We need a tracked rescue robot with flippers and an arm for our own research and the search-and-rescue competitions we enter. We'll build two a year. It drives by radio through collapsed-building arenas, full of dust, sand and loose blocks but dry, so it needn't be waterproof. It has to climb 45° stairs, do 0.7 m/s on the flat, and push its whole body up on its flippers when it gets stuck. Two of us carry it, so aim for 60 kg. Packed for the van it may be 850 mm long, 650 mm wide and 700 mm high.

The arm should hold 1.5 kg at 1 m from its shoulder and grip things up to 50 mm across. Other groups lend us tools, so the end of the arm must take ISO 9409-1-31.5-4-M5. The operator needs to see ahead, behind and at the hand, find people by heat, sound and carbon dioxide, and map the place. We run and charge 25.9 V lithium packs; I want 2 hours at an average of 200 W. One stop button on the robot has to kill every drive while the computer stays up, so we keep the logs.

Keep material, bought parts and outside work under €30,000 a robot; our own hours don't count. We have a normal university workshop with lathes, mills, saws, welding and printers, and the usual suppliers round us for castings, sheet work, mouldings, gears, rubber, plating and circuit boards. Students will repair it overnight between runs, so things must come apart with hand tools.

## Design

**What the stairs and the lift ask for**

I add up the masses as the layout firms up and arrive at about 68 kg, so I size the drives for that, not for 60 kg. On 45° stairs the weight pulls back with 68 × 9.81 × 0.707 = 472 N. To rise on its flippers, each pair carries half the weight at a lever of 0.312 m: 334 N × 0.312 m = 104 N m. For the arm, 1.5 kg at full reach is the ruling load. I also allow a 100 N knock on parts that stand out.

**A narrow hull between wide tracks**

The obvious layout is a box hull with both track motors end to end. Each motor with gearhead and brake is 165 mm long, so that hull is 346 mm wide. Tracks and flippers add 218 mm a side, which makes about 780 mm against the 650 mm allowed. A wide belly also catches on rubble.

I make the hull 112 mm wide. Each track motor lies across it and its tail passes through the far wall into the other track's loop, under a printed cover. The batteries and motor drivers also sit inside the loops. The robot is then 547 mm wide over the screw heads. The belly is low, about 23 mm above the ground under its screw heads, but only 130 mm between the tracks is unprotected.

**Tracks without a mould**

A moulded rubber belt would run more quietly, but its mould would be spread over two robots a year. The cost limit rules it out. I use 06B roller chain with bent tabs, two chains per main track, and screw on cleats cut from hollow EPDM profile. Two screws hold each cleat, so a damaged one is replaced singly.

The motor gives 12.5 N m; a 15:38 chain stage raises that to about 30 N m after losses. At the 78.9 mm pitch radius that is 380 N a side, or 760 N together, against the 472 N plus track friction. Speed is 255 rpm × 15/38 = 100 rpm, or 0.83 m/s.

The wheels turn on fixed hollow stubs with sealed bearings. A drum on each wheel also drives the flipper's track through a sprocket of the same 52 teeth, so both tracks run at one speed and the flippers need no track motors.

**Flippers in pairs**

Four independent flippers would level the robot sideways too. They need two more drives, each with about 2.5 kg of bought parts, and mass is already the tight target. I pair them on one 25 mm 7075 shaft through the stubs. If one flipper takes the full 160 N m, the shaft sees 16T/πd³ = 52 MPa before the keyway's notch effect. Even tripled by it, that stays below the 290 MPa or so at which 7075-T6 yields in shear.

A 150 W motor with an 80:1 gearhead gives 10.2 N m through a 26:1 worm set. With 50 to 55% efficiency that is at least 133 N m, against 104 N m. A 66:1 gearhead would turn a fifth faster, but its 110 N m would leave only 6% in hand. The motor's brake holds the robot; I don't rely on the worm to lock.

A fall on the flippers would load the worm teeth directly, so the wheel drives through an 8° cone pressed by disc springs at 9 kN. With a friction of 0.1 at 24 mm radius the cone slips near 9,000 × 0.024 × 0.1 / sin 8° = 155 N m; the nut is then set so that the drive slips at 160 N m. The motor driver's current limit holds the gearhead to its 10.2 N m, and so the drive itself to about 140 N m, at most 10.2 × 26 × 0.55 = 146 N m. The encoder ring sits on the shaft's side of the cone and reads true after a slip.

**An arm that folds into the van**

A straight arm with 1 m of reach cannot lie in 850 mm. I split it into links of 420 and 425 mm, with the forearm folding beside the upper arm over the left track. Wrist and gripper bring the reach to 1.14 m. Each link is two 22 mm aluminium tubes, 56 mm apart, bonded into milled clamps. The shoulder moment puts 71 / 0.056 = 1,270 N into each tube, or 10 MPa; shear adds bending of about 17 MPa.

Torques with the arm level and loaded, from estimated link masses and centres:

- Shoulder: 17 (payload) + 38 (forearm and hand) + 16 (upper arm and head) = 71 N m; the reducer is rated at 87.
- Elbow: 11 + 19 = 30 N m, against 40.
- Wrist pitch: about 7 N m, against 16.
- Wrist yaw, turned on its side: 1.5 × 9.81 × 0.215 + 1.2 = 4.4 N m, against 5.1. This is the tightest joint.
- Tool roll: the jaws' middle lies only 7 mm off its axis, so a centred payload asks 0.1 N m. The gripper's own motor hangs about 46 mm off the axis and adds 0.2 N m, so a 3 N m servo is enough. A separate crossed roller bearing takes the moment.
- Base: it works only on a slope. Its 40 N m holds the outstretched arm up to about 34°, so the arm stays folded on stairs.
- Head pan and tilt: 3 N m servos, for a head of about 0.4 kg on the tilt axis.

Base, shoulder and elbow use hollow strain wave units of 160:1 with frameless motors and spring brakes. Base and elbow use the same joint unit, which saves money and spares.

The gripper's worm gear motor gives 3.5 N m to two geared cranks 40 mm long: 3.5 / (2 × 0.04) = 44 N a jaw. With rubber pads of friction 0.9 that holds 79 N, against 15 N of payload. The jaws open 58 mm.

**Making two a year**

Beyond a simple extrusion die for each of the two cleat profiles, nothing justifies tooling. Plates are laser-cut from stock thicknesses, and seats and pilots are milled or bored afterwards. Folded skins are 5052, with inside radii of 3 and 6 mm. Most round metal parts are turned in 6061; stubs, flipper hubs and rotor shafts are 7075, and the limiter's hub and the tip axles are C45 steel. Guides are acetal, because chain rollers run on them. Covers and the head's frame are printed in PA12, which allows bosses and wedges without extra pieces. Motors, reducers, bearings, worm sets, chains and sensors are bought.

**Power, stop and cables**

Two 25.9 V, 10 Ah packs hold 518 Wh. They are never joined: each feeds its own motor bus through one pole of a contactor. The stop button opens the contactor's coil circuit, which cuts every drive and sets the brakes. The logic draws from both packs ahead of it.

An 8 mm trunk and a 4 mm USB lead pass through the hollow base joint. Cables for the hand run inside the forearm's tubes and cross the wrist in a duct outside the hand's swing.

**Assembly and repair**

The worm drives are set on the bench, and the walls close round them. Stubs, shafts, track motors, wheels and chains follow, then the battery bays from the sides, the floor pan, electronics, end walls and flippers. The arm comes last. With the pan off and its shaft drawn, a worm drive comes out downward. This is a long repair, as all four flippers, the left side panel and track, and that end's left wheel and stub must come off before the shaft. The right side panel and track come off too, and for the front unit the right drive chain, as they cover the unit's screws in that wall. Batteries slide out behind a side door.

**Check against the brief**

The model that follows lacks the chain covers, the gripper's brake, the hull's sealing strips and the ties for the forearm's cable loops asked for below, and can't be released without them.

- Mass 60 kg: missed, at about 68 kg. For carrying, the arm lifts off as a second load: with the hatch off, three plugs and the base deck's eight screws free it, and the trunk's clip is undone as it rises. Bought parts alone make up 10 kg of it, which leaves at most 58 kg. The target itself stays open: 8 kg must still come out, or the team must agree to two loads, which I have yet to ask.
- Packed size: met, at about 755 × 547 × 619 mm with the flippers upright.
- 45° stairs: thrust is sufficient as long as track friction stays below 760 − 472 = 288 N; friction, grip and balance to be tested. With flippers down, 1.14 m of track bears.
- 0.7 m/s: met, 0.83 m/s.
- Rising on the flippers: to be tested. The calculation leaves 28% in hand if the weight is central. A stuck robot seldom lies so: one pair can carry up to 64% of the weight, where 66:1 gearheads would stop at 53%.
- 1.5 kg at 1 m: met, at 1.14 m on level ground.
- 50 mm grip: met, 58 mm.
- ISO tool flange: met, with four M5 threads on a 31.5 mm circle, a 20 mm recess and a 5 mm pin hole.
- 2 hours at 200 W: not shown yet. It is 2.6 hours with both packs drawn evenly, and 2 hours as long as neither carries more than about 64% of the load; how the load divides has to be measured, and the buses shared out anew if one pack carries more.
- Stop: met. Tool roll, head and gripper have no brakes: roll and head may drift, and the gripper relies on its worm gear to hold. A shaken worm can creep, so a sure grip after a stop is missed: the gripper's motor needs a spring brake, its driver an output for it, and the slip ring two more circuits. As the elbow opens, the motor's end passes only 4.5 mm from the shelf, so a brake behind it would strike. Either a shorter motor or a cut-back shelf, with the gas sensor elsewhere, has to be worked out.
- Dust: filters and sealed bearings are fitted; to be tested. The hull has no gaskets, and its fan draws air out, so dust can enter at the seams, past the filters. The seams need sealing strips, which aren't in the model yet.
- Sensing: met, by cameras ahead, behind and at the hand, thermal and depth cameras, a carbon dioxide sensor with microphone, and a laser scanner. The rear camera sits on the hull's rear wall, above the fan's hood. On the upper arm it would look elsewhere once the arm is raised or turned, and an aerial would hide about 6° in the middle of its view.
- €30,000: not costed; prices for bought parts, material and outside work must be added up before anything is ordered. Chain tracks, paired flippers, shared joints and processes with little tooling serve it.
- Overnight repair with hand tools: to be tested. Most of the robot unscrews, but bonded arm links and joint motors are replaced whole.

Other trade-offs: the tracks run without guards, so people must keep clear. Guarding is missed: covers must close the drive chains and any run-in points the cleats leave free. Two things have to be worked out: covers that fit the 9 mm between hull and cleats yet leave each drive chain's connecting link and tensioner within reach, and which run-in points stay open as the tracks turn. The operator drives with a hold-to-run switch; when it is released, the controller stops and brakes the drives. If one still turns after 0.5 s, or no radio signal has come for 0.5 s, the controller stops pulsing a watchdog on the power board, and the contactor opens. At full speed the robot covers about 0.4 m in that time. The controller opens shoulder and elbow together, as the wrist's cable loops would otherwise brush the left track. The forearm's cables pass only 3.5 mm inside the left flippers' screw heads. A loose loop can sway further, so a way to tie them back has still to be worked out.

design.py (build123d, millimetres) builds the pieces and their assembly, and ends with product, the parts list, where each made piece names the folder of its shop programs. Its other words: bodies: what moves as one, the first standing still; joins: how the copies of a body hold; joints: a tree, each at 0 in the pose drawn; loops: pins that close a linkage; couples: gears, screws, belts and cables; cables: drawn only; order: each copy with the way it comes from, and how far; show: about six seconds of the product at work; yearly: how many are made in a year; spec: the ratings, loads, sizes and flows of such a product; drives: what moves each axis; tools: tool points with their payload; tolerances: datums, sizes and fits that matter, by piece. Part 1 of 6:

FILE: design.py
"""Tracked rescue robot: two main tracks, two flipper pairs, a six-axis arm with gripper, and a pan-tilt sensor head."""
import functools
import math
from collections import defaultdict, namedtuple
from contextlib import contextmanager

from build123d import *


# x points right, y forward, z up. The stop button is at the rear.
UP, DOWN, RIGHT, LEFT, AHEAD, BACK = (0, 0, 1), (0, 0, -1), (1, 0, 0), (-1, 0, 0), (0, 1, 0), (0, -1, 0)
STANDING, HANGING = (Align.CENTER, Align.CENTER, Align.MIN), (Align.CENTER, Align.CENTER, Align.MAX)
BOTH = (1, -1)
FLIP, WORLD = Rot(180, 0, 0), Location()

# Stock sheet and plate; threads
THIN, SKIN, SHEET, LINK_T, PLATE, WALL, THICK, BLOCK = 1.52, 2.28, 3.04, 4.76, 6.35, 7.94, 9.53, 12.7
THREAD_PITCH = {3: 0.5, 4: 0.7, 5: 0.8, 6: 1.0, 8: 1.25}
CLEAR = {3: 3.4, 4: 4.5, 5: 5.5, 6: 6.6, 8: 9.0}
LEAD_IN, PLAY, SLIP, PRESS, HARD_COAT, INSERT_D, INSERT_L = 0.5, 0.04, 0.02, 0.02, 0.03, 4, 6
CLINCH = {3: (4.2, 6.3, 1.5), 4: (5.4, 7.9, 2), 6: (8.75, 11, 4)}  # self-clinching nuts: hole, body, height

# Roller chain 06B-1 with bent K1 tabs on every fourth link
PITCH, ROLLER_D, CHAIN_INSIDE, CHAIN_INNER, CHAIN_PLATE, CHAIN_H, CHAIN_PIN_D, CHAIN_W = 9.525, 6.35, 5.72, 8.53, 1.05, 8.26, 3.28, 13.5
TAB_TOP, TAB_HOLE, TAB_REACH, TAB_W, LINKS_A_CLEAT = 6.7, 9.5, 13.5, 8, 4
WHEEL_TEETH, TIP_TEETH, DRIVE_TEETH, PINION_TEETH = 52, 15, 38, 15
MAIN_LINKS, FLIPPER_LINKS, DRIVE_LINKS = 164, 100, 54
WHEEL_R, TIP_R, DRIVE_R, PINION_R = (PITCH / 2 / math.sin(math.pi / n) for n in (WHEEL_TEETH, TIP_TEETH, DRIVE_TEETH, PINION_TEETH))
SEAT_R, SEAT_ANGLE, TOOTH_RISE, SPROCKET_T = 3.3, 66, 2.1, LINK_T

# Tracks: they run without guards so far, so people must keep clear; covers for the drive chains and free run-in points have still to be worked out
CLEAT_TOP, CLEAT_WALL, CLEAT_RIBS, CLEAT_RIB_H = 25, 2.5, 3, 0.6
MAIN_W, MAIN_CLEAT_FOOT, MAIN_CLEAT_CREST = 140, 37, 8
FLIPPER_W, FLIPPER_CLEAT_FOOT, FLIPPER_CLEAT_CREST = 50, 30, 12
STRIP_W, STRIP_T, STRIP_SHORT = 11.112, 5, 2
SLEEVE_D, SLEEVE_L = 6, 2  # the screws tighten on these sleeves, and the foot is squeezed by a fifth
AXLE_Y, AXLE_Z = 265, WHEEL_R + CLEAT_TOP
TRACK_X, CHAIN_GAUGE, FLIPPER_X = 135, 86, 241
CHAIN_XS = (TRACK_X - CHAIN_GAUGE / 2, TRACK_X + CHAIN_GAUGE / 2)
HUMP_Y, HUMP_R, HUMP_RISE = 150, 120, 27.7
MAIN_CLEAT_SCREW = CHAIN_GAUGE / 2 + TAB_HOLE

# Flippers
FLIPPER_L, PLATE_ROOT_R, PLATE_TIP_R, FLIPPER_GAP = 311.6, 89, 33, 52
FLIPPER_TAPER = math.degrees(math.asin((WHEEL_R - TIP_R) / FLIPPER_L))
FRONT_ANGLE, REAR_ANGLE = 43.5, 180 + FLIPPER_TAPER
RAIL_FROM, RAIL_TO, RAIL_DEEP, RAIL_LIP, RAIL_GROOVE, RAIL_SCREWS, RAIL_SCREW_DROP = 62, 276, 14, 2, 21, (70, 168, 266), 5  # the groove passes a connecting link to ISO 606
SPACER_AT, TENSION_AT, TENSION_BAR, JACK_X, JACK_L, JACK_SEAT, SLOT_TRAVEL = 101, 238, 12.7, 11.5, 90, 8, 16  # the jack screws' heads lie inside the path of the chain's pins
FLIPPER_HUB_D, FLIPPER_HUB_PCD, FLIPPER_HUB_L, HUB_DOWEL, HUB_DOWEL_IN, TIP_AXLE_D, TIP_SLEEVE_D, IDLER_W = 45, 44, 39, (6, 12), 9, 12, 16, 14
ROOT_BUSH_D, ROOT_BUSH_T, ROOT_BUSH_SPIGOT, ROOT_BUSH_PCD, ROOT_BUSH_PLAY = 95, 8, 75, 86, 0.25

# Wheels on their stubs
HULL_X = 56
WALL_X = HULL_X - WALL
STUB_SPIGOT, STUB_PCD, STUB_FLANGE, STUB_L, STUB_DEEP, STUB_BORE = 50, 70, 6, 170, 7, 27
HUB_BEARING = (40, 68, 15)
HUB_X, HUB_L, HUB_SPIGOT, HUB_FLANGE_D, HUB_FLANGE_T, HUB_PCD, RING_L = 71, 115, 74, 95, 8, 85, 12
DRUM_X = CHAIN_XS[1] + SPROCKET_T / 2
DRUM_L = FLIPPER_X - SPROCKET_T / 2 - DRUM_X
DRUM_D, DRUM_WALL, DRUM_FLANGE, DRUM_END, DRUM_SPIGOT, DRUM_PCD = 70, 2.5, 12.5, 8, 50, 59
DRIVE_X = CHAIN_XS[0] - SPROCKET_T - RING_L
DRIVE_CENTRES = 125.8
SHOE_AT, SHOE_RISE, SHOE_R, SHOE_L, SHOE_H, SHOE_T, SHOE_SCREWS = 86, 30.6, 35, 28, 20, 20.5, [(s * 7, 13.5) for s in BOTH]  # from the axle; sizes from the chain's pitch line
SLIDE_W, SLIDE_FOOT, SLIDE_H, SLIDE_TRAVEL, SLIDE_SCREWS = 58, 8, 34, 16, [(s * 22.5, 18) for s in BOTH]
MOTOR_Y = AXLE_Y - DRIVE_CENTRES
TRACK_MOTOR_D, TRACK_MOTOR_L, TRACK_MOTOR_PILOT, TRACK_MOTOR_PCD, MOTOR_SHAFT_D, SHAFT_FLAT = 52, 165, 32, 42, 12, 5
MOTOR_KEY_W, MOTOR_KEY_L, MOTOR_KEY_AT, MOTOR_KEY_TOP = 4, 16, 20.5, 7.5  # DIN 6885 A 4 x 4
MOTOR_WAY_R, MOTOR_LEAD_R, MOTOR_LEAD_RISE, MOTOR_COVER_L, MOTOR_COVER_SCREWS = TRACK_MOTOR_D / 2 + 0.5, 6, 46, 65, [(0, -34), (24, 30), (-24, 30)]

# Flipper drives
SHAFT_D, SHAFT_HALF = 25, FLIPPER_X + FLIPPER_GAP / 2
KEY_W, KEY_H, KEY_L, KEY_FLOOR, KEYWAY_TOP = 8, 7, 32, 8.5, 15.8  # DIN 6885 A 8 x 7
KEY_PLACES = (20 - SHAFT_HALF, 3, SHAFT_HALF - 20)
WORM_MODULE, WORM_WHEEL_TEETH, WORM_R, WORM_WHEEL_W, WORM_BACKLASH = 3, 26, 14, 22, 0.3  # lifting the robot presses the flanks with 410 MPa; the bronze bears 520
WORM_WHEEL_R, WORM_LEAD = WORM_MODULE * WORM_WHEEL_TEETH / 2, math.pi * WORM_MODULE
WORM_CENTRES, WORM_D, WORM_ROOT_D = WORM_R + WORM_WHEEL_R, 2 * (WORM_R + WORM_MODULE), 2 * (WORM_R - 1.2 * WORM_MODULE)
WORM_Z = AXLE_Z - WORM_CENTRES
WORM_HALF, WORM_SHOULDER, WORM_END = 20, 29, 59
WORM_BEARING, WORM_JOURNAL, SHIM = (15, 35, 11), 15.01, (25, 35, 0.5)  # k6
CASE_W, CASE_R, CASE_POCKET_R, CASE_FLOOR, CASE_HALF, CASE_SCREWS = 44, 47.5, 44.5, 13, WORM_SHOULDER + WORM_BEARING[2] + SHIM[2], 32
LID_SPIGOT, LID_PCD, LID_EAR_R = 6, 99, 5
LIMITER_BEARING, LIMITER_LIP_D, LIMITER_COLLAR_D, LIMITER_THREAD, LIMITER_PITCH, LIMITER_FLOAT = (50, 65, 7), 61, 54, 40, 1.5, 0.1
CONE_D, CONE_ANGLE, CONE_FROM, RING_END, LIMITER_NUT = 48, 8, -9, -26.5, (56, 12)
SPRING_D, SPRING_BORE, SPRING_T, SPRING_FREE, SPRING_FITTED = 80, 41, 3, 5.3, 3.9  # DIN 2093 B 80: 9 kN as fitted
ENCODER_D, ENCODER_BORE, ENCODER_W, ENCODER_X = 48, 36, 8, 36
CROSS_H, CROSS_SCREW, BLOCK_LIP_D, BLOCK_RECESS, COUPLING_AT, COUPLING_D, COUPLING_L, MOTOR_PLATE_AT = 42, 14, 29, (34, 4.5), 47, 30, 35, 86.5
FLIPPER_MOTOR_D, FLIPPER_MOTOR_L, FLIPPER_MOTOR_PILOT, FLIPPER_MOTOR_PCD = 42, 166, 28, 35
READER_SCREWS = [(s * 9, 47) for s in BOTH]

# Hull: the side view's corners as (y, z), clockwise seen from the right
BELLY_Z, NOSE_Y, PAN_TOP, BROW_Z, DECK_Z, DECK_FROM, DECK_TO, HATCH_TO = 28, 318, 70, 168, 216, -250, -92, 262
CONSOLE_FOOT, CONSOLE_TOP, SEAM, BEND_R, PAN_R = (-277, 185), (-252, 223), 0.3, 3, 6
PAN_LINE = [(NOSE_Y, PAN_TOP), (NOSE_Y, BELLY_Z), (-NOSE_Y, BELLY_Z), (-NOSE_Y, PAN_TOP)]
REAR_LINE = [(-NOSE_Y, PAN_TOP + SEAM), (-NOSE_Y, BROW_Z), CONSOLE_FOOT, CONSOLE_TOP]
FRONT_LINE = [(HATCH_TO, DECK_Z), (NOSE_Y, BROW_Z), (NOSE_Y, PAN_TOP + SEAM)]
PAN_SCREWS = [(0, 12), (1, 55), (1, 230), (1, 406), (1, 581), (2, 30)]  # (leg of the line, distance along it)
REAR_SCREWS, FRONT_SCREWS = [(0, 12), (0, 82), (1, 22)], [(0, 14), (1, 16), (1, 86)]
DECK_SCREWS, HATCH_SCREWS = (-242, -222, -118, -100), (-80, 85, 245)
SEAM_X = HULL_X - WALL / 2
WINDOW_L, WINDOW_H, WINDOW_Z = 184, 108, 108
WALL_WEB, WALL_POCKETS = 2.5, [(-35, 185, 284, 32), *[(s * y, *more) for s in BOTH for y, *more in ((196, 108, 46, 66), (132, 52, 64, 20), (235, 181, 46, 38))]]  # inside: y, z, length, height
FAN_Z, FAN_SIDE, FAN_T, FAN_HOLES, HOOD_SIDE, HOOD_DEEP, HOOD_HOLES = 111, 50, 10, 40, 70, 20, 57
REAR_CAMERA_Z, REAR_LEAD_X = 160, -26  # above the fan's hood; its lead enters the hull beside it
STOP_X, STOP_AT, STOP_HOLE, STOP_LABEL_D = 26, 24, 22.3, 36
BUTTON_D, BUTTONS = 12, [(x, at) for x in (-31, -9) for at in (16.5, 34)]
VENTS, VENT_L, VENT_W, VENT_Z, FILTER = (-40, -33, 33, 40), 36, 4, 95, (19, 44, 6)

# Battery bays inside the track loops
BAY_Y, BAY_X, BAY_FLOOR, BAY_ROOF, BAY_FLOOR_Y = 108, 198, 43, 172, 145
BAY_W, BULKHEAD_Y = BAY_X - HULL_X, BAY_Y - WALL / 2
BULKHEAD_ZS, DOOR_ZS, BULKHEAD_XS = (75, 140), (55, 160), (72, 160)
PANEL_R, PANEL_HOLE, DOOR_L, DOOR_H, DOOR_Z = 81, DRUM_D + 4, 226, 132, 104
GUIDE_W, GUIDE_RIB, GUIDE_PLAY, GUIDE_STEP, LOWER_GUIDE_Y, GUIDE_SCREW_Y = 14, 5, 0.15, 2, 175, 130
UPPER_GUIDE_FOOT, UPPER_GUIDE_Y, JACK_Y, JACK_DEEP, GUIDE_JACK_L = 181, 192, 88, 8, 35  # 15 mm of lift takes up a whole link
BATTERY, BATTERY_X, STRAP_W, STRAP_FOOT, STRAP_SCREW_Y = (88, 150, 78), 155, 30, 22, 89
PAD, PAD_SQUEEZE = (20, 130, 6), 0.5  # soft foam: the pack slides with 40 N at most
PACK_GRIP, PACK_GRIP_AT, PACK_SOCKET, PACK_SOCKET_AT = (8, 60, 28), (34, 40), (22, 14, 12), (31, -62)
DRIVER, DRIVER_X, DRIVER_SCREW = (50, 110, 26), 85.5, (-15, 50)

# Hull electronics
TRAY_L, TRAY_W, TRAY_POST, TRAY_POSTS = 208, 92, 60, [(x, y) for x in (-39, 39) for y in (-98, 98)]
BOARD_L, BOARD_W, BOARD_T, BOARD_Y, BOARD_POST = 100, 80, 1.6, -42, 8
BOARD_HOLES = [(x, y) for x in (-35, 35) for y in (-45, 45)]
POWER_PLUGS = {"right battery": (19, 41), "left battery": (-19, 41), "right contactor": (6.5, 11), "left contactor": (-6.5, 11), "right driver": (28, 2), "left driver": (-28, 2),
               "arm": (21, -39), "base": (-21, -39), "stop": (4.5, -43), "fan": (-6, -43), "coil": (-33, -14), "converter": (30, -14), "controller": (-27, -24), "hub": (-33.5, -32), "switch": (0, -35.8)}
CONTACTOR_Y, CONVERTER_Y, EAR_X, XT60_PIN, POLE_PAD, POLE_HOLE, STUD_GAP, STUD_H = 34, 75, 29, 3.6, 6, 3.75, 18, 52
CONTROLLER_AT, CONTROLLER_EAR = (160, 178), 42
P_CLIP_W, P_CLIP_T, P_CLIP_SCREW, TRUNK_D, TRUNK_CLIP_AT = 10, 1.2, 8, 8, (-190, 166)

# Laser scanner at the nose
SCANNER_Y, SCANNER_Z, SCANNER_HOLES, PEDESTAL_W, PEDESTAL_FOOT = 358, 286, 40, 56, 100
PEDESTAL_SCREW_X, PEDESTAL_SCREW_ZS, PEDESTAL_PAD, NOSE_CABLE_Z, NOSE_COLLAR_D, NOSE_CAMERA_Z = 16, (124, 159), 8, 141.5, 22, 235
PEDESTAL_SCREWS = [(s * PEDESTAL_SCREW_X, z) for s in BOTH for z in PEDESTAL_SCREW_ZS]

# Arm. Sizes named _X are measured from the robot's centre plane.
BASE_Y, BASE_SEAT_Z, BASE_PCD, SOCKET_FLANGE_D, SOCKET_FLANGE = -170, 240, 105, 114, 5
UPPER_ARM, FOREARM, WRIST_L, FLANGE_L = 420, 425, 84, 103
UPPER_ANGLE, FOREARM_ANGLE, WRIST_ANGLE, CRANK_ANGLE, PAN_ANGLE, TILT_ANGLE = -4, 179.5, 3, 40, 22, 4
UPPER_X, FOREARM_X, COVER_X = 18, -189, 177
TUBE_D, TUBE_WALL, TUBE_GAP, CLAMP_R, CLAMP_L, CLAMP_WEB, CLAMP_PILOT, CLAMP_SCREWS = 22.225, 2, 56, 15, 74, 12, 16, (-30, -17, 17, 30)
CLAMP_DOWEL, CLAMP_DOWEL_X, CABLE_BUSH_L = (4, 16), 23.5, 10
TUBE_SEAT, TUBE_PIN_HOLE, SADDLE_R = 22.5, 4.1, 17  # the seat leaves room for the drawn tube's tolerance and the epoxy
DISC_T, SHOULDER_FLAT = 11, 55
FOOT_ROWS, FOOT_HALF, FOOT_DOWEL, FOOT_DOWEL_IN, FOOT_POCKET, FOOT_SINK = (-31, -41, -51), 10, (5, 24), 7, 31, 2.5
FOOT_SCREWS = [(s * FOOT_HALF, z) for s in BOTH for z in FOOT_ROWS]
COVER_D, COVER_WALL, COVER_BOSS, PLUG_X, PLUG_HEIGHTS, PLUG_D = 100, 3.8, 54, 160, (18, -13), 16
JUNCTION, JUNCTION_AT, BLUE_CLIP_D, BLUE_CLIP_AT = (32, 44, 16), (144, 45), 12, (140, 8)

# Joints: z = 0 is the reducer's seat, and the output looks up. Each is built round a hollow strain wave unit and a frameless motor
Joint = namedtuple("Joint", "size od flange pcd screw body depth out_z low bore shaft out_d out_pcd out_count in_d in_pcd stator stack coil stator_bore rotor_bore rotor_screw barrel spigot")
JOINT_20 = Joint(20, 95, 8, 84, 3, 74, 25.5, 19, -31.5, 21, 26, 62, 46, 8, 34, 27.5, 70, 10, 5, 51, 40, 16, 82, 76)
JOINT_25 = Joint(25, 115, 9, 102, 4, 90, 27.5, 21, -33.5, 29, 35, 76, 57, 12, 42, 35.5, 85, 13, 5.5, 63, 51, 20, 115, 92)
TAIL_BEARING, TAIL_BORE, TAIL_FLAT, END_WALL, LINER_D, LINER_WALL = (20, 32, 7), 16, 9.3, 10, 14.287, 0.9
BRAKE_D, BRAKE_L, BRAKE_PCD, DRIVER_POST, CAN_L = 56, 18, 48, 9, 66
PILOT_DEEP, SEAL_DROP, CABLE_WAY, SHAFT_RELIEF = 2.5, 3, 13, (29, 2)
LINER_SEAT, LINER_WAY, LINER_TAIL, OUTPUT_RING, SPIDER_D, SPIDER_FOOT, SPIDER_H, SPIDER_ARM = (14.5, 8.5), 12.5, 37, (22, 3), 40, 5, 8, 10
OUTPUT_DOWEL, SPIGOT_DOWEL, SPIGOT_DOWELS, LEAD_HOLE = (4, 12), (5, 16), (90, 270), 8
DOWEL_SLOT_FLOAT, DOWEL_SLOT_DEEP, DOWEL_SLOT_DRILL = 1, 7.5, 3.8

# Wrist and gripper
WRIST_D, WRIST_DISC_T, FLAT_GEAR_D, FLAT_GEAR_FLANGE, FLAT_GEAR_OUT, FLAT_GEAR_PCD, FLAT_GEAR_OUT_PCD, FLAT_GEAR_BODY, FLAT_GEAR_DEPTH = 86, 10, 80, 6, 13, 72, 40, 58, 4
STEPPER_SIDE, STEPPER_L, STEPPER_HOLES, STEPPER_PILOT, STEPPER_SHAFT = 56.4, 41, 47.14, 38.1, 6.35  # NEMA 23
STEPPER_FLANGE, STEPPER_CAP, STEPPER_SOCKET = 5, 17, (34, 12)
YAW_SIDE, YAW_L, YAW_TOP, YAW_SCREWS = 42, 84, 45, [(y, z) for y in (-14, 14) for z in (-25, -65)]
YAW_HORN_D, YAW_HORN_IN, YAW_PCD, YAW_PILOT = 36, 10, 28, 12
SERVO_W, SERVO_TAIL, SERVO_NOSE, SERVO_T, HORN_D, HORN_T, HORN_PCD = 40, 50, 12, 41, 28, 5, 20
SERVO_BACK, SERVO_END = [(x, y) for x in (-14, 14) for y in (4, -42)], [(x, z) for x in (-14, 14) for z in (-8, -33)]
TOOL_D, TOOL_PCD, TOOL_RECESS, TOOL_PIN = 40, 31.5, 20, (5, 10)  # ISO 9409-1-31.5-4-M5
TOOL_FLANGE_T, TOOL_FLOOR, TOOL_BORE, ROLL_PCD, ROLL_GAP, ROLL_BEARING, ROLL_LIP_D = 18, 4, 8, 14, 1, (40, 51, 5), 47
SLIP_RING_D, SLIP_RING_L, SLIP_RING_PCD, SLIP_RING_BACK, SLIP_ROTOR_D = 72, 12, 64, 2, 56
DUCT_AT, DUCT_XS, DUCT_D, DUCT_BORE, DUCT_EYE = (-52.5, 39), (-160, -80), 18, 15, 14  # from the wrist's axis, in the one sector that the hand never sweeps
ROLL_AT = FLANGE_L - TOOL_FLANGE_T - HORN_T
HAND_HOOD, HAND_HOOD_Y, HAND_BOX_H, HAND_SCREWS = (68, 96, 44), 16, 19, [(x, y) for x in (-26, 26) for y in (36, 58)]
HAND_CAMERA, HAND_CAMERA_AT, HAND_CAMERA_DIP = (36, 28, 26), (0, 18, 9), 20
PALM_Z, CRANK_AT, LINK_OFFSET, CRANK_L, LEVER_W, PIVOT_D, JAW_T = 20, (16, 30), (-10, 26), 40, 10, 5, 15.88
GRIP_MODULE, GRIP_TEETH, CRANK_SHUT, CRANK_OPEN, GRIP_POINT = 2, 16, 10, 65, 112
JAW_PAD_T, JAW_PAD_YS, STOP_PIN, STOP_PIN_OUT, STOP_PIN_ALONG = 2, (34, 66), (4, 10), 4.5, 20
GRIP_MOTOR_SCREWS, GRIP_BEARING = [(x, y) for x in (-35, 13) for y in (-15, 15)], (8, 14, 4)
STEP_DRIVER_AT, STEP_DRIVER_L, STEP_DRIVER_FEET, CLIP_TOP = 310, 140, 124, 24

# Shelf on the upper arm: y runs along the arm from the shoulder's axis
SHELF_Z, SHELF_XS, SHELF_YS, SADDLE_YS, SADDLE_SCREWS = 70, (-28, 144), (44, 328), (170, 320), (4, 60, 128)
RADIO, RADIO_AT, COMPUTER, COMPUTER_AT, HUB_SIZE, HUB_AT, HUB_TURN = (170, 110, 26), (57, 101), (146, 100, 28), (65, 102), (112, 36, 26), (56, 78), 10
COMPUTER_SCREWS = [(x, y) for x in (-66, 66) for y in (-43, 43)]
AERIALS, AERIAL_Y, AERIAL_Z, AERIAL_H, AERIAL_TIP_D = ((-12, 1), (92, -15)), 37, 58, 172, 6  # (x, lean to the right)
POST_W, POST_T, POST_ZS, POST_SCREWS = 52, 14, (-26, 112), (46, 60)
GAS_AT = (-8, 226)
SHELF_JUNCTION_AT = (72, 193)
PAN_AT, NECK_H, NECK_D, NECK_T, PAN_COVER, PAN_COVER_SCREWS = (48, 268), 32, 62, 10, (84, 80, 40), [(-34, -40), (34, 10)]
HEAD_W, BAR_Z, BAR_T, BACK_Y, BACK_T, HEAD_BOARD_Z, HEAD_BOARD_H, LAMP_X = 200, 25, 6, -14, 4, 49, 24, 71
HEAD_BOARD_HOLES, LAMP, DEPTH_CAMERA, DEPTH_X, THERMAL_CAMERA, THERMAL_X, CAMERAS_Z = (-94, -20, 20, 94), (58, 36, 24), (124, 30, 24), -36, (42, 26, 30), 58, 62


# ---------------------------------------------------------------- features that many pieces share
Bore = namedtuple("Bore", "at along d depth tap ream lead_in", defaults=(0, False, 0))
Turned = namedtuple("Turned", "outside inside end")  # steps as (diameter, z where it starts) or, for a cone, with its last diameter too; and the z of the far end
Fold = namedtuple("Fold", "line t r width")  # the sheet lies left of its line


def polar(r, degrees):
    return Vector(r * math.cos(math.radians(degrees)), r * math.sin(math.radians(degrees)))


def circle_of(pcd, count, z=0, start=0):
    return [tuple(polar(pcd / 2, start + 360 * k / count) + Vector(0, 0, z)) for k in range(count)]


def square_of(side, z=0):
    return [(x * side / 2, y * side / 2, z) for x in BOTH for y in BOTH]


def shifted(points, by):
    return [(x + by[0], y + by[1]) for x, y in points]


def drilled(points, along, d, depth, lead_in=0):
    return [Bore(tuple(p), tuple(along), d, depth, lead_in=lead_in) for p in points]


def reamed(points, along, d, depth):
    return [Bore(tuple(p), tuple(along), d, depth, ream=True) for p in points]


def tapped(points, along, m, thread, spare=3):
    """Threaded so deep, and drilled `spare` pitches deeper."""
    return [Bore(tuple(p), tuple(along), m, thread + spare * THREAD_PITCH[m], thread) for p in points]


def for_inserts(points, along):
    """Seats of M3 heat-set inserts, with room for the screw's tip."""
    return drilled(points, along, INSERT_D, INSERT_L + 2)


def radial(kind, d, z, angles, *sizes):
    return [hole for a in angles for hole in kind([polar(d / 2, a) + Vector(0, 0, z)], polar(-1, a), *sizes)]


def core_drill(m):
    return round(m - THREAD_PITCH[m] + 0.01, 1)


def drill(holes):
    """Cuts the listed holes, with their drill points, from the part that is being built."""
    cutters = []
    for h in holes:
        r = (core_drill(h.d) if h.tap else h.d) / 2
        mouth = [(h.d / 2, 0), (h.d / 2, h.tap), (r, h.tap)] if h.tap else [(r + h.lead_in, 0), (r, h.lead_in)] if h.lead_in else [(r, 0)]
        half = Wire.make_polygon([(x, 0, z) for x, z in [(0, 0), *mouth, (r, h.depth), (0, h.depth + 0.6 * r)]])
        cutters.append(Solid.revolve(Face(half), 360, Axis.Z).moved(Plane(h.at, z_dir=h.along).location))
    add(cutters, mode=Mode.SUBTRACT)


def bore_seat(place, d, depth):
    """Cuts a flat-bottomed seat with a lead-in, down from that place, from the part that is being built."""
    half = Wire.make_polygon([(x, 0, z) for x, z in [(0, 0), (d / 2 + LEAD_IN, 0), (d / 2, -LEAD_IN), (d / 2, -depth), (0, -depth)]])
    add(Solid.revolve(Face(half), 360, Axis.Z).moved(place), mode=Mode.SUBTRACT)


def contour(steps, end, side):
    """(r, z) along the outside (side 1) or the bore (side -1) of a turned piece, with a lead-in on each edge."""
    points = []
    for k, (d, z, *cone) in enumerate(steps):
        to = steps[k + 1][1] if k + 1 < len(steps) else end
        if d == 0:
            points += [(0, z), (0, to)]
            continue
        rise, fall = (not 0 <= j < len(steps) or side * (d - steps[j][0]) > 2.6 for j in (k - 1, k + 1))
        last, = cone or [d]
        points += [(d / 2 - side * LEAD_IN, z), (d / 2, z + LEAD_IN)] if rise else [(d / 2, z)]
        points += [(last / 2, to - LEAD_IN), (last / 2 - side * LEAD_IN, to)] if fall else [(last / 2, to)]
    return points


def half_section(piece):
    bore = contour(piece.inside or [(0, piece.outside[0][1])], piece.end, -1)
    return Face(Wire.make_polygon([(r, 0, z) for r, z in contour(piece.outside, piece.end, 1) + bore[::-1]]))


def on_line(line, leg, distance):
    """A point on a leg of a side-view line, and the outward normal there."""
    way = (Vector(line[leg + 1]) - Vector(line[leg])).normalized()
    return Vector(line[leg]) + way * distance, Vector(-way.Y, way.X)


def rounded(corners):
    """A polygon whose corners are (x, y) or (x, y, radius)."""
    with BuildSketch(mode=Mode.PRIVATE) as shape:
        with BuildLine():
            Polyline([c[:2] for c in corners], close=True)
        make_face()
        for x, y, r in (c for c in corners if len(c) == 3):
            fillet(shape.vertices().sort_by_distance((x, y, 0))[0], r)
    face = shape.sketch.face()
    return face if face.normal_at().Z > 0 else -face


def folded_section(fold):
    normals = [on_line(fold.line, k, 0)[1] for k in range(len(fold.line) - 1)]
    near, far = [fold.line[0]], [tuple(Vector(fold.line[0]) + normals[0] * fold.t)[:2]]
    for corner, a, b in zip(fold.line[1:], normals, normals[1:]):
        outward = a.cross(b).Z < 0
        near.append((*corner, fold.r + fold.t * (not outward)))
        far.append((*tuple(Vector(corner) + (a + b) * (fold.t / (1 + a.dot(b))))[:2], fold.r + fold.t * outward))
    return rounded([*near, fold.line[-1], tuple(Vector(fold.line[-1]) + normals[-1] * fold.t)[:2], *far[::-1]])


def fold_plane(line, leg, distance, across=0, lift=0):
    """A plane on a folded sheet: z points outward, x across the sheet."""
    point, normal = on_line(line, leg, distance)
    return Plane(point + normal * lift + Vector(0, 0, across), x_dir=UP, z_dir=normal)


def pierce(planes, d):
    with Locations(*planes):
        Cylinder(d / 2, 2 * SHEET, mode=Mode.SUBTRACT)


def teardrop(root_r, tip_r, length):
    side = 90 - math.degrees(math.asin((root_r - tip_r) / length))
    tip = Vector(length, 0)
    with BuildSketch(mode=Mode.PRIVATE) as shape:
        with BuildLine():
            ThreePointArc(polar(root_r, side), (-root_r, 0), polar(root_r, -side))
            Line(polar(root_r, -side), tip + polar(tip_r, -side))
            ThreePointArc(tip + polar(tip_r, -side), (length + tip_r, 0), tip + polar(tip_r, side))
            Line(tip + polar(tip_r, side), polar(root_r, side))
        make_face()
    return shape.sketch


def toothed(teeth, strokes):
    """Repeats one tooth's lines (two points) and arcs (three) round the axis."""
    edges = []
    for k in range(teeth):
        for stroke in strokes:
            points = [Vector(p).rotate(Axis.Z, 360 * k / teeth) for p in stroke]
            edges.append(Edge.make_line(*points) if len(points) == 2 else Edge.make_three_point_arc(*points))
    return Face(Wire(edges))


def sprocket_outline(teeth):
    """ISO 606 teeth for 06B chain; a roller's seat lies on +x."""
    r = PITCH / 2 / math.sin(math.pi / teeth)
    seat = Vector(r, 0) + polar(SEAT_R, 180 - SEAT_ANGLE)
    flank = polar(1, 90 - SEAT_ANGLE)
    tip = seat + flank * (math.sqrt(seat.dot(flank) ** 2 + (r + TOOTH_RISE) ** 2 - seat.length ** 2) - seat.dot(flank))
    seat_back, tip_back = Vector(seat.X, -seat.Y), Vector(tip.X, -tip.Y)
    return toothed(teeth, [(tip_back, seat_back), (seat_back, (r - SEAT_R, 0), seat), (seat, tip), (tip, tip_back.rotate(Axis.Z, 360 / teeth))])


def half_tooth(module, teeth, backlash, radius):
    """The angle that half an involute tooth of 20 degrees spans at that radius."""
    r, pressure = module * teeth / 2, math.radians(20)
    roll = math.acos(min(r * math.cos(pressure) / radius, 1))
    return math.degrees(math.pi / 2 / teeth - backlash / 2 / r + math.tan(pressure) - pressure - math.tan(roll) + roll)


def gear_outline(module, teeth, backlash):
    """A tooth lies on +x."""
    r, half = module * teeth / 2, functools.partial(half_tooth, module, teeth, backlash)
    base, root, top = r * math.cos(math.radians(20)), r - 1.25 * module, r + module
    radii = (max(base, root), r, top)
    strokes = [[polar(q, -half(q)) for q in radii], [polar(top, -half(top)), (top, 0), polar(top, half(top))], [polar(q, half(q)) for q in radii[::-1]]]
    if base > root:
        strokes = [[polar(root, -half(root)), polar(base, -half(base))], *strokes, [polar(base, half(base)), polar(root, half(root))]]
    return toothed(teeth, [*strokes, [polar(root, half(root)), polar(root, 180 / teeth), polar(root, 360 / teeth - half(root))]])


def chain_loop(wheels, links, phase=0):
    """Lays a chain clockwise round wheels (x, y, pitch radius), with a roller at `phase` degrees on the first. A shoe outside the loop has a negative radius.
    Gives each link's place (x along the chain, y outward) and the angle of a roller on each wheel."""
    centres, radii = [Vector(x, y) for x, y, _ in wheels], [r for *_, r in wheels]
    count = len(wheels)
    spans = [centres[(k + 1) % count] - centres[k] for k in range(count)]
    leaves = [math.degrees(math.atan2(s.Y, s.X) + math.acos((radii[k] - radii[(k + 1) % count]) / s.length)) for k, s in enumerate(spans)]
    steps = [2 * math.degrees(math.asin(PITCH / 2 / r)) for r in radii]
    wraps = [(leaves[k - 1] - leaves[k]) % math.copysign(360, steps[k]) / steps[k] for k in range(count)]
    runs = [(centres[k] + polar(radii[k], a), centres[(k + 1) % count] + polar(radii[(k + 1) % count], a)) for k, a in enumerate(leaves)]
    stride = sum((b - a).length for a, b in runs) / (links - sum(wraps))
    pins, phases, s = [], [], (leaves[-1] - phase) % steps[0] / steps[0]
    for k, (a, b) in enumerate(runs):
        phases.append((leaves[k - 1] - s * steps[k]) % steps[k])
        while s < wraps[k]:
            pins.append(centres[k] + polar(radii[k], leaves[k - 1] - s * steps[k]))
            s += 1
        s -= wraps[k]
        while s < (b - a).length / stride:
            pins.append(a + (b - a).normalized() * (s * stride))
            s += 1
        s -= (b - a).length / stride
    pins = pins[:links]
    return [Location((p + q) / 2, (0, 0, math.degrees(math.atan2(q.Y - p.Y, q.X - p.X)))) for p, q in zip(pins, pins[1:] + pins[:1])], phases


def flipper_loop(phase):
    """The track stands with a gap between two cleats at the tip, where a key reaches the jack screws."""
    links, phases = chain_loop([(0, 0, WHEEL_R), (FLIPPER_L, 0, TIP_R)], FLIPPER_LINKS, phase)
    first = (max(range(FLIPPER_LINKS), key=lambda k: links[k].position.X) + LINKS_A_CLEAT // 2) % LINKS_A_CLEAT
    return links[first:] + links[:first], phases


# The chains as they lie. Each side is seen from outside, with its driven wheel on the right.
HUMP_CENTRE = WHEEL_R + HUMP_RISE - HUMP_R
MAIN_LOOP, (DRIVEN_PHASE, IDLE_PHASE, *_) = chain_loop([(AXLE_Y, 0, WHEEL_R), (-AXLE_Y, 0, WHEEL_R), (-HUMP_Y, HUMP_CENTRE, HUMP_R), (HUMP_Y, HUMP_CENTRE, HUMP_R)], MAIN_LINKS, 1)
DRIVE_LOOP, (_, PINION_PHASE, _) = chain_loop([(0, 0, DRIVE_R), (-DRIVE_CENTRES, 0, PINION_R), (-SHOE_AT, SHOE_RISE + SHOE_R, -SHOE_R)], DRIVE_LINKS, DRIVEN_PHASE)
Corner = namedtuple("Corner", "side end angle phase")
CORNERS = {"front right": Corner(1, 1, FRONT_ANGLE, DRIVEN_PHASE), "rear right": Corner(1, -1, REAR_ANGLE, IDLE_PHASE),
           "front left": Corner(-1, 1, 180 - FRONT_ANGLE, IDLE_PHASE), "rear left": Corner(-1, -1, 180 - REAR_ANGLE, DRIVEN_PHASE)}
FLIPPER_LOOPS = {name: flipper_loop(c.phase - c.angle) for name, c in CORNERS.items()}


# ---------------------------------------------------------------- tracks
def cleat_section(foot, crest):
    """A hollow arch on a flat foot, with fine ribs along its flanks."""
    def arch(inset):
        centre, r = Vector(0, CLEAT_TOP - TAB_TOP - crest), crest - inset
        reach = Vector(foot / 2, CLEAT_WALL / 2) - centre
        lean = math.degrees(math.atan2(reach.Y, reach.X) + math.acos(crest / reach.length))
        top = centre + polar(r, lean)
        low = inset or CLEAT_WALL / 2
        half = top.X + (top.Y - low) * math.tan(math.radians(lean))
        middles = [top + (Vector(half, low) - top) * ((k + 0.5) / CLEAT_RIBS) for k in range(CLEAT_RIBS)]
        ribs = [tuple(middle + polar(CLEAT_RIB_H, lean + turn))[:2] for middle in middles for turn in (90, 0, -90)]
        heel = [(half, low)] if inset else [*ribs, (half, low), (half, 0)]
        sides = Wire.make_polygon([top, *heel, *[(-x, y) for x, y in heel[::-1]], (-top.X, top.Y)], close=False)
        return Wire([*sides.edges(), Edge.make_three_point_arc((-top.X, top.Y), (0, centre.Y + r), top)])
    return Face(arch(0), [arch(CLEAT_WALL)])


MAIN_CLEAT_HOLES, FLIPPER_CLEAT_HOLES = (drilled([(0, 0, s * z) for s in BOTH], AHEAD, SLEEVE_D, CLEAT_WALL + 1) for z in (MAIN_CLEAT_SCREW, TAB_HOLE))
MAIN_STRIP_HOLES, FLIPPER_STRIP_HOLES = (tapped([(0, -STRIP_T / 2, s * z) for s in BOTH], AHEAD, 3, STRIP_T + 1) for z in (MAIN_CLEAT_SCREW, TAB_HOLE))


def make_main_cleat():
    with BuildPart() as cleat:
        extrude(cleat_section(MAIN_CLEAT_FOOT, MAIN_CLEAT_CREST), MAIN_W / 2, both=True)
        drill(MAIN_CLEAT_HOLES)
    return cleat.part


def make_flipper_cleat():
    with BuildPart() as cleat:
        extrude(cleat_section(FLIPPER_CLEAT_FOOT, FLIPPER_CLEAT_CREST), FLIPPER_W / 2, both=True)
        drill(FLIPPER_CLEAT_HOLES)
    return cleat.part


def make_main_strip():
    """Lies inside a cleat and clamps its foot to the chain's tabs."""
    with BuildPart() as strip:
        Box(STRIP_W, STRIP_T, MAIN_W - STRIP_SHORT)
        drill(MAIN_STRIP_HOLES)
    return strip.part


def make_flipper_strip():
    with BuildPart() as strip:
        Box(STRIP_W, STRIP_T, FLIPPER_W - STRIP_SHORT)
        drill(FLIPPER_STRIP_HOLES)
    return strip.part


@functools.cache
def chain_link(kind):
    pins = [(s * PITCH / 2, 0) for s in BOTH]
    inside, outside = (CHAIN_INSIDE, CHAIN_INNER) if kind == "inner" else (CHAIN_INNER + 0.1, CHAIN_INNER + 0.1 + 2 * CHAIN_PLATE)
    with BuildPart() as link:
        with BuildSketch():
            SlotCenterToCenter(PITCH, CHAIN_H)
            if kind == "tabs":
                Rectangle(TAB_W, TAB_TOP, align=(Align.CENTER, Align.MIN))
        extrude(amount=outside / 2, both=True)
        if kind == "tabs":
            with Locations((0, TAB_TOP - CHAIN_PLATE / 2)):
                Box(TAB_W, CHAIN_PLATE, 2 * TAB_REACH)
            pierce([Plane((0, TAB_TOP, s * TAB_HOLE), z_dir=AHEAD) for s in BOTH], 3.5)
        Box(3 * PITCH, 3 * TAB_TOP, inside, mode=Mode.SUBTRACT)
        with Locations(*pins):
            if kind == "inner":
                Cylinder(ROLLER_D / 2, CHAIN_INSIDE)
                Cylinder(CHAIN_PIN_D / 2 + 0.1, CHAIN_W, mode=Mode.SUBTRACT)
            else:
                Cylinder(CHAIN_PIN_D / 2, CHAIN_W)
    return link.part.solid()


def chain(links, tabs):
    kinds = ["tabs" if tabs else "outer", "inner", "outer", "inner"]
    return Part(Compound([chain_link(kinds[k % LINKS_A_CLEAT]).moved(place) for k, place in enumerate(links)]).wrapped)


def make_main_chain():
    return chain(MAIN_LOOP, tabs=True)


def make_flipper_chain(corner):
    return chain(FLIPPER_LOOPS[corner][0], tabs=True)


def make_drive_chain():
    return chain(DRIVE_LOOP, tabs=False)


Sprocket = namedtuple("Sprocket", "teeth bore pcd window_pcd window_d windows")
MAIN_SPROCKET = Sprocket(WHEEL_TEETH, HUB_SPIGOT, HUB_PCD, 118, 22, 12)
FLIPPER_SPROCKET = Sprocket(WHEEL_TEETH, DRUM_SPIGOT, DRUM_PCD, 104, 33, 8)
DRIVE_SPROCKET = Sprocket(DRIVE_TEETH, HUB_SPIGOT, HUB_PCD, 0, 0, 0)
SPROCKET_SCREWS = 4


def sprocket_holes(size):
    return drilled(circle_of(size.pcd, SPROCKET_SCREWS, SPROCKET_T / 2), DOWN, CLEAR[5], SPROCKET_T + 0.5)


def sprocket(size):
    with BuildPart() as wheel:
        with BuildSketch():
            add(sprocket_outline(size.teeth))
            Circle(size.bore / 2, mode=Mode.SUBTRACT)
            if size.windows:
                with PolarLocations(size.window_pcd / 2, size.windows, 180 / size.windows):
                    Circle(size.window_d / 2, mode=Mode.SUBTRACT)
        extrude(amount=SPROCKET_T / 2, both=True)
        drill(sprocket_holes(size))
    return wheel.part


def make_main_sprocket():
    return sprocket(MAIN_SPROCKET)


def make_flipper_sprocket():
    return sprocket(FLIPPER_SPROCKET)


def make_drive_sprocket():
    return sprocket(DRIVE_SPROCKET)


# Guides: the rollers run on a rib between the chain's plates.
LOWER_GUIDE_H = BAY_FLOOR - SHEET - CLEAT_TOP - ROLLER_D / 2 - GUIDE_PLAY
LOWER_GUIDE_HOLES = tapped([(s * GUIDE_SCREW_Y, 0, 0) for s in BOTH], BACK, 3, 8, spare=2)
UPPER_GUIDE_HOLES = drilled([(s * JACK_Y, 0, 0) for s in BOTH], AHEAD, 6.2, JACK_DEEP - 0.06)


def lower_guide_outline(inset):
    low = inset - LOWER_GUIDE_H
    return rounded([(LOWER_GUIDE_Y, 0), (-LOWER_GUIDE_Y, 0), (-LOWER_GUIDE_Y, low + 3), (15 - LOWER_GUIDE_Y, low, 30), (LOWER_GUIDE_Y - 15, low, 30), (LOWER_GUIDE_Y, low + 3)])


def upper_guide_outline(inset):
    with BuildSketch(mode=Mode.PRIVATE) as shape:
        with Locations((0, AXLE_Z + HUMP_CENTRE - UPPER_GUIDE_FOOT)):
            SlotCenterToCenter(2 * HUMP_Y, 2 * (HUMP_R - GUIDE_PLAY - inset) - ROLLER_D)
        Rectangle(2 * UPPER_GUIDE_Y, HUMP_R, align=(Align.CENTER, Align.MIN), mode=Mode.INTERSECT)
    return shape.sketch


def guide(outline, holes):
    with BuildPart() as rail:
        extrude(outline(GUIDE_STEP), GUIDE_W / 2, both=True)
        extrude(outline(0), GUIDE_RIB / 2, both=True)
        drill(holes)
    return rail.part


def make_lower_guide():
    return guide(lower_guide_outline, LOWER_GUIDE_HOLES)


def make_upper_guide():
    return guide(upper_guide_outline, UPPER_GUIDE_HOLES)


# The drive chain's tensioner, about the point where the shoe bears on the chain
SHOE_RIB_Z = DRIVE_X - HULL_X - LINK_T
SHOE_HOLES = drilled([(*p, SHOE_T) for p in SHOE_SCREWS], DOWN, CLEAR[5], SHOE_T + 0.5)
SLIDE_HOLES = tapped([(*p, LINK_T) for p in SHOE_SCREWS], DOWN, 5, LINK_T + 2)


def shoe_outline(inset):
    with BuildSketch(mode=Mode.PRIVATE) as shape:
        with Locations((0, SHOE_R)):
            Circle(SHOE_R - ROLLER_D / 2 - 2 * GUIDE_PLAY - inset)
        Rectangle(SHOE_L, SHOE_H, align=(Align.CENTER, Align.MIN), mode=Mode.INTERSECT)
    return shape.sketch


def make_chain_shoe():
    with BuildPart() as shoe:
        extrude(shoe_outline(GUIDE_STEP), SHOE_T)
        extrude(shoe_outline(0).moved(Pos(0, 0, SHOE_RIB_Z)), GUIDE_RIB / 2, both=True)
        drill(SHOE_HOLES)
    return shoe.part


def make_shoe_slide():
    """Pushed down, it takes up 8 mm of chain. A spanner reaches its two screws from above, between hull and track."""
    with BuildPart() as slide:
        with BuildSketch():
            with Locations((0, SLIDE_FOOT + SLIDE_H / 2)):
                RectangleRounded(SLIDE_W, SLIDE_H, 6)
            with Locations(*[(x, y + SLIDE_TRAVEL / 2) for x, y in SLIDE_SCREWS]):
                SlotCenterToCenter(SLIDE_TRAVEL, CLEAR[5], rotation=90, mode=Mode.SUBTRACT)
        extrude(amount=LINK_T)
        drill(SLIDE_HOLES)
    return slide.part


# ---------------------------------------------------------------- wheels
BUSH_D, BUSH_L, BUSH_FLANGE_D, BUSH_FLANGE_T = 28, 20, 35, 1.5
CLIP_AT, CLIP_GROOVE_D, CLIP_GROOVE_W = HUB_X + HUB_L - HULL_X, 37.5, 1.85  # DIN 471 40
STUB = Turned([(STUB_SPIGOT - PLAY, -STUB_DEEP), (82, 0), (47, STUB_FLANGE), (HUB_BEARING[0] - SLIP, HUB_X - HULL_X), (CLIP_GROOVE_D, CLIP_AT),
               (HUB_BEARING[0] - SLIP, CLIP_AT + CLIP_GROOVE_W), (34, CLIP_AT + 5)], [(BUSH_D, -STUB_DEEP), (STUB_BORE, BUSH_L + 2 - STUB_DEEP), (BUSH_D, STUB_L - BUSH_L - 2)], STUB_L)
STUB_HOLES = drilled(circle_of(STUB_PCD, 6), UP, CLEAR[6], STUB_FLANGE + 1)
HUB_SEATS = (CHAIN_XS[0] + SPROCKET_T / 2 - HUB_X, CHAIN_XS[1] - SPROCKET_T / 2 - HUB_X)
HUB = Turned([(HUB_SPIGOT - PLAY, 0), (HUB_FLANGE_D, HUB_SEATS[0]), (67, HUB_SEATS[0] + HUB_FLANGE_T), (HUB_FLANGE_D, HUB_SEATS[1] - HUB_FLANGE_T), (HUB_SPIGOT - PLAY, HUB_SEATS[1])],
             [(HUB_BEARING[1] - PRESS, 0), (62, HUB_BEARING[2]), (HUB_BEARING[1] - PRESS, HUB_L - HUB_BEARING[2])], HUB_L)
HUB_BOLTS = circle_of(HUB_PCD, SPROCKET_SCREWS)
HUB_HOLES = [hole for z, way in zip(HUB_SEATS, (UP, DOWN)) for hole in tapped(circle_of(HUB_PCD, SPROCKET_SCREWS, z), way, 5, HUB_FLANGE_T + 2)]
DRUM = Turned([(HUB_FLANGE_D, 0), (DRUM_D, DRUM_FLANGE), (DRUM_SPIGOT - PLAY, DRUM_L)], [(HUB_SPIGOT, 0), (DRUM_D - 2 * DRUM_WALL, 8.5), (FLIPPER_HUB_D + 1.5, DRUM_L - DRUM_END)], DRUM_L + 4)
DRUM_HOLES = drilled(circle_of(HUB_PCD, SPROCKET_SCREWS), UP, CLEAR[5], DRUM_FLANGE + 1) + tapped(circle_of(DRUM_PCD, SPROCKET_SCREWS, DRUM_L), DOWN, 5, DRUM_END + 2)
SPACER_RING = Turned([(HUB_FLANGE_D, 0)], [(HUB_SPIGOT, 0)], RING_L)
SPACER_RING_HOLES = drilled(circle_of(HUB_PCD, SPROCKET_SCREWS), UP, CLEAR[5], RING_L + 1)


def turned(profile, holes=()):
    with BuildPart() as piece:
        revolve(half_section(profile), Axis.Z)
        if holes:
            drill(holes)
    return piece.part


def make_stub():
    return turned(STUB, STUB_HOLES)


def make_track_hub():
    return turned(HUB, HUB_HOLES)


def make_sprocket_drum():
    return turned(DRUM, DRUM_HOLES)


def make_spacer_ring():
    return turned(SPACER_RING, SPACER_RING_HOLES)


# ---------------------------------------------------------------- flippers
def rail_frame(side):
    """Along a straight run of the flipper's chain: x toward the tip, z outward from the pitch line."""
    normal = polar(1, side * (90 - FLIPPER_TAPER))
    return Plane(normal * WHEEL_R, x_dir=polar(1, -side * FLIPPER_TAPER), z_dir=normal)


RAIL_POINTS = [tuple(rail_frame(s).from_local_coords((at, 0, -RAIL_SCREW_DROP)))[:2] for s in BOTH for at in RAIL_SCREWS]
RAIL_HOLES = [hole for s in BOTH for hole in tapped([(at, s * FLIPPER_GAP / 2, -RAIL_SCREW_DROP) for at in RAIL_SCREWS], (0, -s, 0), 4, 11)]
RAIL_NECK, RAIL_EAR = 28, 16
FLIPPER_HUB = Turned([(FLIPPER_HUB_D, 0), (56, FLIPPER_HUB_L - 14)], [(SHAFT_D, 0)], FLIPPER_HUB_L)
HUB_DOWEL_POINTS = [p[:2] for p in circle_of(FLIPPER_HUB_PCD, 3, 0, 60)]  # they carry the flipper's torque
FLIPPER_HUB_HOLES = (tapped(circle_of(FLIPPER_HUB_PCD, 6, FLIPPER_HUB_L, 30), DOWN, 4, 9)
                     + reamed([(*p, FLIPPER_HUB_L) for p in HUB_DOWEL_POINTS], DOWN, HUB_DOWEL[0] - PRESS, HUB_DOWEL_IN + 2))
OUTER_PLATE_HOLES = reamed([(*p, SKIN) for p in HUB_DOWEL_POINTS], DOWN, HUB_DOWEL[0] + SLIP, SKIN + 2)
ROOT_BUSH = Turned([(ROOT_BUSH_SPIGOT - ROOT_BUSH_PLAY, -SKIN), (ROOT_BUSH_D, 0)], [(DRUM_D + ROOT_BUSH_PLAY, -SKIN)], ROOT_BUSH_T)
ROOT_BUSH_SCREWS = circle_of(ROOT_BUSH_PCD, 3)
ROOT_BUSH_HOLES = tapped(ROOT_BUSH_SCREWS, UP, 4, ROOT_BUSH_T + 1.5)
TIP_AXLE = Turned([(TIP_SLEEVE_D, -FLIPPER_GAP / 2), (TIP_AXLE_D - SLIP, -IDLER_W / 2)], [], FLIPPER_GAP / 2)
TIP_SLEEVE = Turned([(TIP_SLEEVE_D, 0)], [(TIP_AXLE_D + 0.2, 0)], (FLIPPER_GAP - IDLER_W) / 2)
TIP_AXLE_HOLES = [hole for s in BOTH for hole in tapped([(0, 0, s * FLIPPER_GAP / 2)], (0, 0, -s), 5, 9, spare=1.6) + radial(tapped, TIP_SLEEVE_D, s * JACK_X, [0], 5, TIP_SLEEVE_D + 2)]
TIP_SLEEVE_HOLES = radial(drilled, TIP_SLEEVE_D, JACK_X - IDLER_W / 2, [0], CLEAR[5], TIP_SLEEVE_D + 1)
SPACER_D = 12.7
SPACER_HOLES = [hole for s in BOTH for hole in tapped([(0, 0, s * FLIPPER_GAP / 2)], (0, 0, -s), 4, 7.5, spare=2)]

TENSION_HOLES = SPACER_HOLES + drilled([(TENSION_BAR / 2, 0, s * JACK_X) for s in BOTH], LEFT, 5.2, JACK_SEAT - 0.06)


def flipper_outline():
    with BuildSketch(mode=Mode.PRIVATE) as shape:
        add(teardrop(PLATE_ROOT_R, PLATE_TIP_R, FLIPPER_L))
        with Locations(*RAIL_POINTS, (SPACER_AT, 0), (TENSION_AT, 0)):
            Circle(CLEAR[4] / 2, mode=Mode.SUBTRACT)
        with Locations((FLIPPER_L, 0)):
            SlotCenterToCenter(SLOT_TRAVEL, CLEAR[5], mode=Mode.SUBTRACT)
    return shape.sketch


def make_outer_flipper_plate():
    with BuildPart() as plate:
        with BuildSketch():
            add(flipper_outline())
            Circle(CLEAR[8] / 2, mode=Mode.SUBTRACT)
            with PolarLocations(FLIPPER_HUB_PCD / 2, 6, 30):
                Circle(CLEAR[4] / 2, mode=Mode.SUBTRACT)
        extrude(amount=SKIN)
        drill(OUTER_PLATE_HOLES)
    return plate.part


def make_inner_flipper_plate():
    with BuildPart() as plate:
        with BuildSketch():
            add(flipper_outline())
            Circle(ROOT_BUSH_SPIGOT / 2, mode=Mode.SUBTRACT)
            with Locations(*ROOT_BUSH_SCREWS):
                Circle(CLEAR[4] / 2, mode=Mode.SUBTRACT)
        extrude(amount=SKIN)
    return plate.part


def make_root_bush():
    """The inner plate rides on the drum by it, so a side load on the tip goes into both plates edgewise."""
    return turned(ROOT_BUSH, ROOT_BUSH_HOLES)


def make_flipper_rail():
    """Carries a run of the flipper's chain, and holds the two plates apart."""
    with BuildPart() as rail:
        with BuildSketch(Plane.XY.offset(-RAIL_DEEP)):
            with Locations(((RAIL_FROM + RAIL_TO) / 2, 0)):
                Rectangle(RAIL_TO - RAIL_FROM, FLIPPER_GAP)
            for a, b in zip(RAIL_SCREWS, RAIL_SCREWS[1:]):
                with Locations(*[((a + b) / 2, s * (RAIL_NECK + FLIPPER_GAP) / 2) for s in BOTH]):
                    RectangleRounded(b - a - RAIL_EAR, FLIPPER_GAP, 8, mode=Mode.SUBTRACT)
        extrude(amount=RAIL_DEEP + RAIL_LIP)
        with Locations((0, 0, -ROLLER_D / 2 - GUIDE_PLAY)):
            Box(3 * RAIL_TO, RAIL_GROOVE, RAIL_DEEP, align=STANDING, mode=Mode.SUBTRACT)
            with Locations(*[(0, s * (RAIL_GROOVE + GUIDE_RIB) / 4, -GUIDE_STEP) for s in BOTH]):
                Box(3 * RAIL_TO, (RAIL_GROOVE - GUIDE_RIB) / 2, GUIDE_STEP, align=STANDING, mode=Mode.SUBTRACT)
        drill(RAIL_HOLES)
    return rail.part


def make_flipper_hub():
    with BuildPart() as hub:
        revolve(half_section(FLIPPER_HUB), Axis.Z)
        Box(KEYWAY_TOP, KEY_W, 3 * FLIPPER_HUB_L, align=(Align.MIN, Align.CENTER, Align.CENTER), mode=Mode.SUBTRACT)
        drill(FLIPPER_HUB_HOLES)
    return hub.part


def make_tip_axle():
    return turned(TIP_AXLE, TIP_AXLE_HOLES)


def make_tip_sleeve():
    return turned(TIP_SLEEVE, TIP_SLEEVE_HOLES)


def make_flipper_spacer():
    with BuildPart() as spacer:
        Cylinder(SPACER_D / 2, FLIPPER_GAP)
        drill(SPACER_HOLES)
    return spacer.part


def make_tension_bar():
    """Two jack screws stand in it, and drive the tip axle along the slots."""
    with BuildPart() as bar:
        Box(TENSION_BAR, TENSION_BAR, FLIPPER_GAP)
        drill(TENSION_HOLES)
    return bar.part


# ---------------------------------------------------------------- flipper drives
def cone_d(z):
    return CONE_D + 2 * z * math.tan(math.radians(CONE_ANGLE))


# Case, lid and torque limiter lie about the flipper shaft, with the worm along x below it.
# Disc springs press the wheel onto the hub's cone. The nut is set so that it slips at 160 N m, and a fall on the flippers spares the teeth.
SHAFT = Turned([(SHAFT_D - PLAY - HARD_COAT, -SHAFT_HALF)], [], SHAFT_HALF)
SHAFT_HOLES = [hole for s in BOTH for hole in tapped([(0, 0, s * SHAFT_HALF)], (0, 0, -s), 8, 16)]
WORM = Turned([(WORM_JOURNAL, -WORM_SHOULDER - WORM_BEARING[2]), (20, -WORM_SHOULDER), (WORM_D, -WORM_HALF), (20, WORM_HALF), (WORM_JOURNAL, WORM_SHOULDER), (MOTOR_SHAFT_D, CASE_HALF)], [], WORM_END)
WORM_WHEEL = Turned([(2 * WORM_WHEEL_R + 3 * WORM_MODULE, -WORM_WHEEL_W / 2)], [(cone_d(LEAD_IN - WORM_WHEEL_W / 2), -WORM_WHEEL_W / 2, cone_d(WORM_WHEEL_W / 2 - LEAD_IN))], WORM_WHEEL_W / 2)
LID_FACE, NUT_FACE = LID_SPIGOT - CASE_W / 2, RING_END - 2 * SPRING_FITTED
LIMITER_END, LIMITER_THREAD_TO = math.floor(NUT_FACE - LIMITER_NUT[1]), math.ceil(NUT_FACE) + 2
LIMITER_HUB = Turned([(LIMITER_THREAD - PLAY, LIMITER_END), (cone_d(CONE_FROM + LEAD_IN), CONE_FROM, cone_d(CASE_FLOOR - 1.5)), (LIMITER_COLLAR_D, CASE_FLOOR - 1.5), (LIMITER_BEARING[0] - SLIP, CASE_FLOOR),
                      (ENCODER_BORE + 4, CASE_FLOOR + LIMITER_BEARING[2] + 1), (ENCODER_BORE - PLAY, ENCODER_X)], [(33, LIMITER_END), (SHAFT_D, KEY_PLACES[1] - KEY_L / 2), (33, KEY_PLACES[1] + KEY_L / 2)],
                     ENCODER_X + ENCODER_W)
PRESSURE_RING = Turned([(LIMITER_BEARING[0] - SLIP, RING_END), (LIMITER_COLLAR_D, LID_FACE + LIMITER_FLOAT)], [(LIMITER_THREAD, RING_END)], -WORM_WHEEL_W / 2)
LID_SCREWS = [tuple(polar(LID_PCD / 2, a))[:2] for a in (-28, 90, 208)]
LID_HOLES = drilled([(*p, -CASE_W / 2) for p in LID_SCREWS], DOWN, CLEAR[4], THICK - LID_SPIGOT + 0.5)
CASE_HOLES = (tapped([(*p, -CASE_W / 2) for p in LID_SCREWS], UP, 4, 8)
              + [hole for s in BOTH for hole in tapped([(s * CASE_HALF, y - WORM_CENTRES, z) for y, z, _ in square_of(CASE_SCREWS)], (-s, 0, 0), 4, 8)])
CROSS_HOLES = {t: [hole for s in BOTH for hole in tapped([(s * WALL_X, v * CROSS_SCREW, t / 2) for v in BOTH], (-s, 0, 0), m, 14)] for t, m in ((THICK, 5), (WALL, 4))}
BLOCK_HOLES = CROSS_HOLES[THICK] + drilled(square_of(CASE_SCREWS, THICK), DOWN, CLEAR[4], THICK + 0.5)
MOTOR_PLATE_HOLES = drilled(circle_of(FLIPPER_MOTOR_PCD, 4, WALL, 45), DOWN, CLEAR[4], WALL + 0.5)


def make_flipper_shaft():
    with BuildPart() as shaft:
        revolve(half_section(SHAFT).rotate(Axis.Z, 180), Axis.Z)
        with BuildSketch(Plane.YZ.offset(KEY_FLOOR)):
            with Locations(*[(0, z) for z in KEY_PLACES]):
                SlotOverall(KEY_L, KEY_W - PRESS, rotation=90)
        extrude(amount=KEY_H, mode=Mode.SUBTRACT)
        drill(SHAFT_HOLES)
    return shaft.part
